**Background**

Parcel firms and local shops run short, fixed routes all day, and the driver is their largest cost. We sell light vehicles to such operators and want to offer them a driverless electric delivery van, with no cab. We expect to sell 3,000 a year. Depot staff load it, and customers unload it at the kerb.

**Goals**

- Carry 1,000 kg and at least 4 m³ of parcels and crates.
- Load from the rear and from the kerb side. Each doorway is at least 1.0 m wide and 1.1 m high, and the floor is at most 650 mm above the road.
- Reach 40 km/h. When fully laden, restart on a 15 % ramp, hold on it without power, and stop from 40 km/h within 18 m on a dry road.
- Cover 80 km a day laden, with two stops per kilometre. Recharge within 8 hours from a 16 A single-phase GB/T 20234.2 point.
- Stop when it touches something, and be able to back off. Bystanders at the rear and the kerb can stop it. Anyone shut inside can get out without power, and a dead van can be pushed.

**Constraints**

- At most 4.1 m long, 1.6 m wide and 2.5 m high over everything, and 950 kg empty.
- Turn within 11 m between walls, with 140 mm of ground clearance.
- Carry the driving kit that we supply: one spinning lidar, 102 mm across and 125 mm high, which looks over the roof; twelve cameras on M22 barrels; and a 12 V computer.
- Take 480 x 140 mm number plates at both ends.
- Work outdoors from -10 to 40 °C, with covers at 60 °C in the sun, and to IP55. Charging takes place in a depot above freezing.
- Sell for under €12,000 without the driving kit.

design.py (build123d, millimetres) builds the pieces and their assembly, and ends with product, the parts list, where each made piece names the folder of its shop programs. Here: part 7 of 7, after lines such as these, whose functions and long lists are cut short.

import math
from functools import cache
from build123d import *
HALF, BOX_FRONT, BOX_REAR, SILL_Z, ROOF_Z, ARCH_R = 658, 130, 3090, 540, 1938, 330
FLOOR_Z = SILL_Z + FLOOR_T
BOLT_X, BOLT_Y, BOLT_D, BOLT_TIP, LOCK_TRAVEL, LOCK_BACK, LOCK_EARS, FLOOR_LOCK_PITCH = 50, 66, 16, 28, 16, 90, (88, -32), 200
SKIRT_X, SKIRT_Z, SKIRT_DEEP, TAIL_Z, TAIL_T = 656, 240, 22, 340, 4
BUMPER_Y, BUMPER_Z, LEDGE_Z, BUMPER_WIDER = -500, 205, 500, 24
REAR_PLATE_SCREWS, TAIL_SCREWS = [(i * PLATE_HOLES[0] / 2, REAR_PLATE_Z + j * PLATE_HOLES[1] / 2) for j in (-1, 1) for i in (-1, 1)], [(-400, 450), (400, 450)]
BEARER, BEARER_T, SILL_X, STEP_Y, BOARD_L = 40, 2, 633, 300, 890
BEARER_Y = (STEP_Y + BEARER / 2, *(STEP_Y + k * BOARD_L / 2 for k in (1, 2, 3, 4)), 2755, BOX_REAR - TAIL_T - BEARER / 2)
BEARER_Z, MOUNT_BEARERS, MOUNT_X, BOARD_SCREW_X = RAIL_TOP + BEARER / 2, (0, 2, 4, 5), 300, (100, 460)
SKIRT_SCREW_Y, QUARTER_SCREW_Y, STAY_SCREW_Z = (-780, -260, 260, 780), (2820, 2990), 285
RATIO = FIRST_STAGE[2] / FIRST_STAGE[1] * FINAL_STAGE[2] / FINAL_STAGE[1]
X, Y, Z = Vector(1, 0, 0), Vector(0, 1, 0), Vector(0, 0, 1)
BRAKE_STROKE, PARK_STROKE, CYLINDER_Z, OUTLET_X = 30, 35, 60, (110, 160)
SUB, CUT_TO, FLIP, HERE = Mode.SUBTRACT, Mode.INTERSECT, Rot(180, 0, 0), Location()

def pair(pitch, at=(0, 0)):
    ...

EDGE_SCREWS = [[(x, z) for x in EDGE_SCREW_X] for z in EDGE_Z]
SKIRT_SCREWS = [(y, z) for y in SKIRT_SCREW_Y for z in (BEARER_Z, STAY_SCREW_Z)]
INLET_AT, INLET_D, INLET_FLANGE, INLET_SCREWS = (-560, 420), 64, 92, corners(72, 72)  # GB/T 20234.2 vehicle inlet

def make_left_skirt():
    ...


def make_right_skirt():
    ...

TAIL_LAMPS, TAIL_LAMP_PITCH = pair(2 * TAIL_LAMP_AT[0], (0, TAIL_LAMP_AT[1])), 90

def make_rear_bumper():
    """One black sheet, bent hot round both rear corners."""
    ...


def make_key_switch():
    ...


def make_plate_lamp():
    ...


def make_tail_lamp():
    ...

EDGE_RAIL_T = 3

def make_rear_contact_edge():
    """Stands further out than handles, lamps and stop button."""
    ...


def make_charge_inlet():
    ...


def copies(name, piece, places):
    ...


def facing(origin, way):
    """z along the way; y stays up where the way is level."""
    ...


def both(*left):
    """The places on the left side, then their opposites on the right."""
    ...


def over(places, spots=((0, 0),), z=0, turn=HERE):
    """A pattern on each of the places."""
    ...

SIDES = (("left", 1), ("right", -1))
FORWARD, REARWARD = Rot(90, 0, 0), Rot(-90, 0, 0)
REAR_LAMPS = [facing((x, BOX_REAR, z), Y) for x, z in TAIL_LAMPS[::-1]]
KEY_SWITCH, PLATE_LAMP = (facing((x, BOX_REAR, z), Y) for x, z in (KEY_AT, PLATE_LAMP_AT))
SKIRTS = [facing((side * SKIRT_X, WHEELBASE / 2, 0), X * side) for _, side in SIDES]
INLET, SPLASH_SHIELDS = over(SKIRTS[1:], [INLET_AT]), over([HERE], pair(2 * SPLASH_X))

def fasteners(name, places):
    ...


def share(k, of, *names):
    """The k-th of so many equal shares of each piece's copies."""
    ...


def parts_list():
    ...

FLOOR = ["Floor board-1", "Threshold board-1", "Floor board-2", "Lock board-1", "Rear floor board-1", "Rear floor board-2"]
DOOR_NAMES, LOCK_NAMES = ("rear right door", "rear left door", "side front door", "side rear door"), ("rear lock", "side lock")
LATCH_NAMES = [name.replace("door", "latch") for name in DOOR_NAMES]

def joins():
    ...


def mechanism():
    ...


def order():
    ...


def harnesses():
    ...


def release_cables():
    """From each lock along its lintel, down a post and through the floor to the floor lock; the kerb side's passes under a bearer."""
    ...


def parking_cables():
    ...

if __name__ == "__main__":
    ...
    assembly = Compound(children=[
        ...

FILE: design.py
        *copies("Rear contact edge", make_rear_contact_edge(), [HERE]),  # Rear contact edge
        *fasteners("Edge screw", over([FORWARD], EDGE_SCREWS[0], EDGE_RAIL_T - BUMPER_Y) + over([FORWARD], EDGE_SCREWS[1], -EDGE_RAIL_T - BOX_REAR, FLIP)),  # Edge screw
        *copies("Left skirt", make_left_skirt(), SKIRTS[:1]),  # Left skirt
        *copies("Right skirt", make_right_skirt(), SKIRTS[1:]),  # Right skirt
        *fasteners("Skirt screw", over(SKIRTS, SKIRT_SCREWS) + both(*(facing((SILL_X + BEARER / 2 + TAIL_T, y, BEARER_Z), X) for y in QUARTER_SCREW_Y))),  # Skirt screw
        *copies("Charge inlet", make_charge_inlet(), INLET),  # Charge inlet
        *fasteners("Inlet screw", over(INLET, INLET_SCREWS, 4)),  # Inlet screw
        *copies("Rear bumper", make_rear_bumper(), [HERE]),  # Rear bumper
        *fasteners("Rear bumper screw", [facing((x, BOX_REAR, z), Y) for x, z in TAIL_SCREWS]),  # Rear bumper screw
        *copies("Tail lamp", make_tail_lamp(), REAR_LAMPS),  # Tail lamp
        *copies("Plate lamp", make_plate_lamp(), [PLATE_LAMP]),  # Plate lamp
        *copies("Key switch", make_key_switch(), [KEY_SWITCH]),  # Key switch
        *fasteners("Tail lamp bolt", over(REAR_LAMPS, pair(TAIL_LAMP_PITCH), -TAIL_T, FLIP)),  # Tail lamp bolt
    ])

    product = {
        "name": "Driverless delivery van",
        "yearly": 3000,
        "pieces": parts_list(),
        "joins": joins(),
        **mechanism(),
        "drives": [
            {"joint": "final drive", "by": ["Motor stator-1", "Motor rotor-1"], "rated": round(36 * RATIO * 0.95), "peak": round(90 * RATIO * 0.95), "speed": 393 * 6},
            {"joint": "steering", "by": ["Steering motor-1", "Steering rotor-1"], "rated": 5000, "peak": 7000, "speed": 55},
            {"joint": "service brake", "by": ["Brake booster-1", "Brake plunger-1"], "rated": 3000, "peak": 4000, "speed": 90},
            {"joint": "parking brake", "by": ["Parking actuator-1", "Parking puller-1"], "rated": 1500, "peak": 1800, "speed": 25},  # without power its spring pulls it on
            *({"joint": name, "by": share(k, 2, "Floor lock", "Lock bolt"), "rated": 200, "peak": 300, "speed": 20} for k, name in enumerate(LOCK_NAMES)),
            *({"joint": name, "by": [f"Lock-{k // 2 + 1}", f"Latch-{k + 1}"], "rated": 100, "peak": 150, "speed": 20} for k, name in enumerate(LATCH_NAMES))],
        "rolls": {"along": -Y, "wheels": [[f"{side} {end} wheel", f"Tyre-{2 * k + j + 1}"] for k, (side, _) in enumerate(SIDES) for j, end in enumerate(("front", "rear"))],
                  "driven_by": "left rear wheel"},  # the differential drives both
        "tools": [{"on": FLOOR[2], "at": [0, BEARER_Y[3], FLOOR_Z], "payload_kg": 1000}],
        "carries": [{"on": FLOOR, "newtons": 9810}],
        "order": order(),
        # 96 V, 87 A and 190 A peak, from the pack's 150 A fuse and contactors: inverter and drive motor (Traction, Phase U, V, W, Resolver); charger on its 50 A fuse (Charge, Mains)
        # Pack, charger and inverter each have an earth strap to a stud on the frame, and the motor one to the inverter; the mains earth ends on the charger's case
        # The inlet's CP and CC contacts go to the charger (Mains), whose PLUGGED line wakes the controller and holds one stop relay open, so that the van cannot drive off (Main)
        # 13.8 V, 50 A from the converter, buffered by the 12 V battery, through the fuse box and its 100 A main fuse (Power, Battery): steering 42 A on a 60 A fuse (Power),
        #   brake booster 25 A on 30 A (Brake supply), computer with its cameras and lidar on 15 A and a relay (Computer supply; Body, Main), parking actuator and vehicle controller on 10 A each (Main)
        # 12 V, 8 A through the controller, which the key switch turns on. Each output has a switch and a resettable fuse: lamps, horn, floor locks, wheel-speed sensors,
        #   the wake lines of booster, steering and drive (Main); latches, and the card readers, which have a bus of their own (Body)
        # Stop circuit: two relays in series feed the RUN line. One is held through the five buttons (Body) and both contact edges (Main), the other through the buttons' second contacts;
        #   each also needs its heartbeat. Without RUN, or without 12 V, the inverter drops its torque, the pack opens its drive contactors and the parking brake's spring stops the van
        # The REVERSE line sets the inverter's direction and a changeover relay, which bridges the trailing contact edge only: the van can back off what it has touched, but not push on
        "cables": parking_cables() + release_cables(),
        "harnesses": harnesses(),
        "show": [
            {"light": True, "seconds": 0.3},
            {"move": {"final drive": 200, "left lower wishbone": 10, "right lower wishbone": 10, "rear bounce": 3, "rear axle": -2}, "seconds": 1},
            {"move": {"final drive": 400, "left lower wishbone": 1.5, "right lower wishbone": 1.5, "rear bounce": 0, "rear axle": 0, "steering": -55}, "seconds": 1},
            {"move": {"final drive": 540, "steering": 55}, "seconds": 1.2},
            {"move": {"steering": 0, "left lower wishbone": 0, "right lower wishbone": 0, "service brake": 25, "parking brake": PARK_STROKE, **dict.fromkeys((*LOCK_NAMES, *LATCH_NAMES), LOCK_TRAVEL)}, "seconds": 1},
            {"move": dict.fromkeys(DOOR_NAMES, 100), "seconds": 1.2},
            {"move": dict.fromkeys(DOOR_NAMES, 0), "seconds": 1}],
        "spec": {"grams": 850000, "volts": 96, "watts": 7500, "ip": 55},
    }
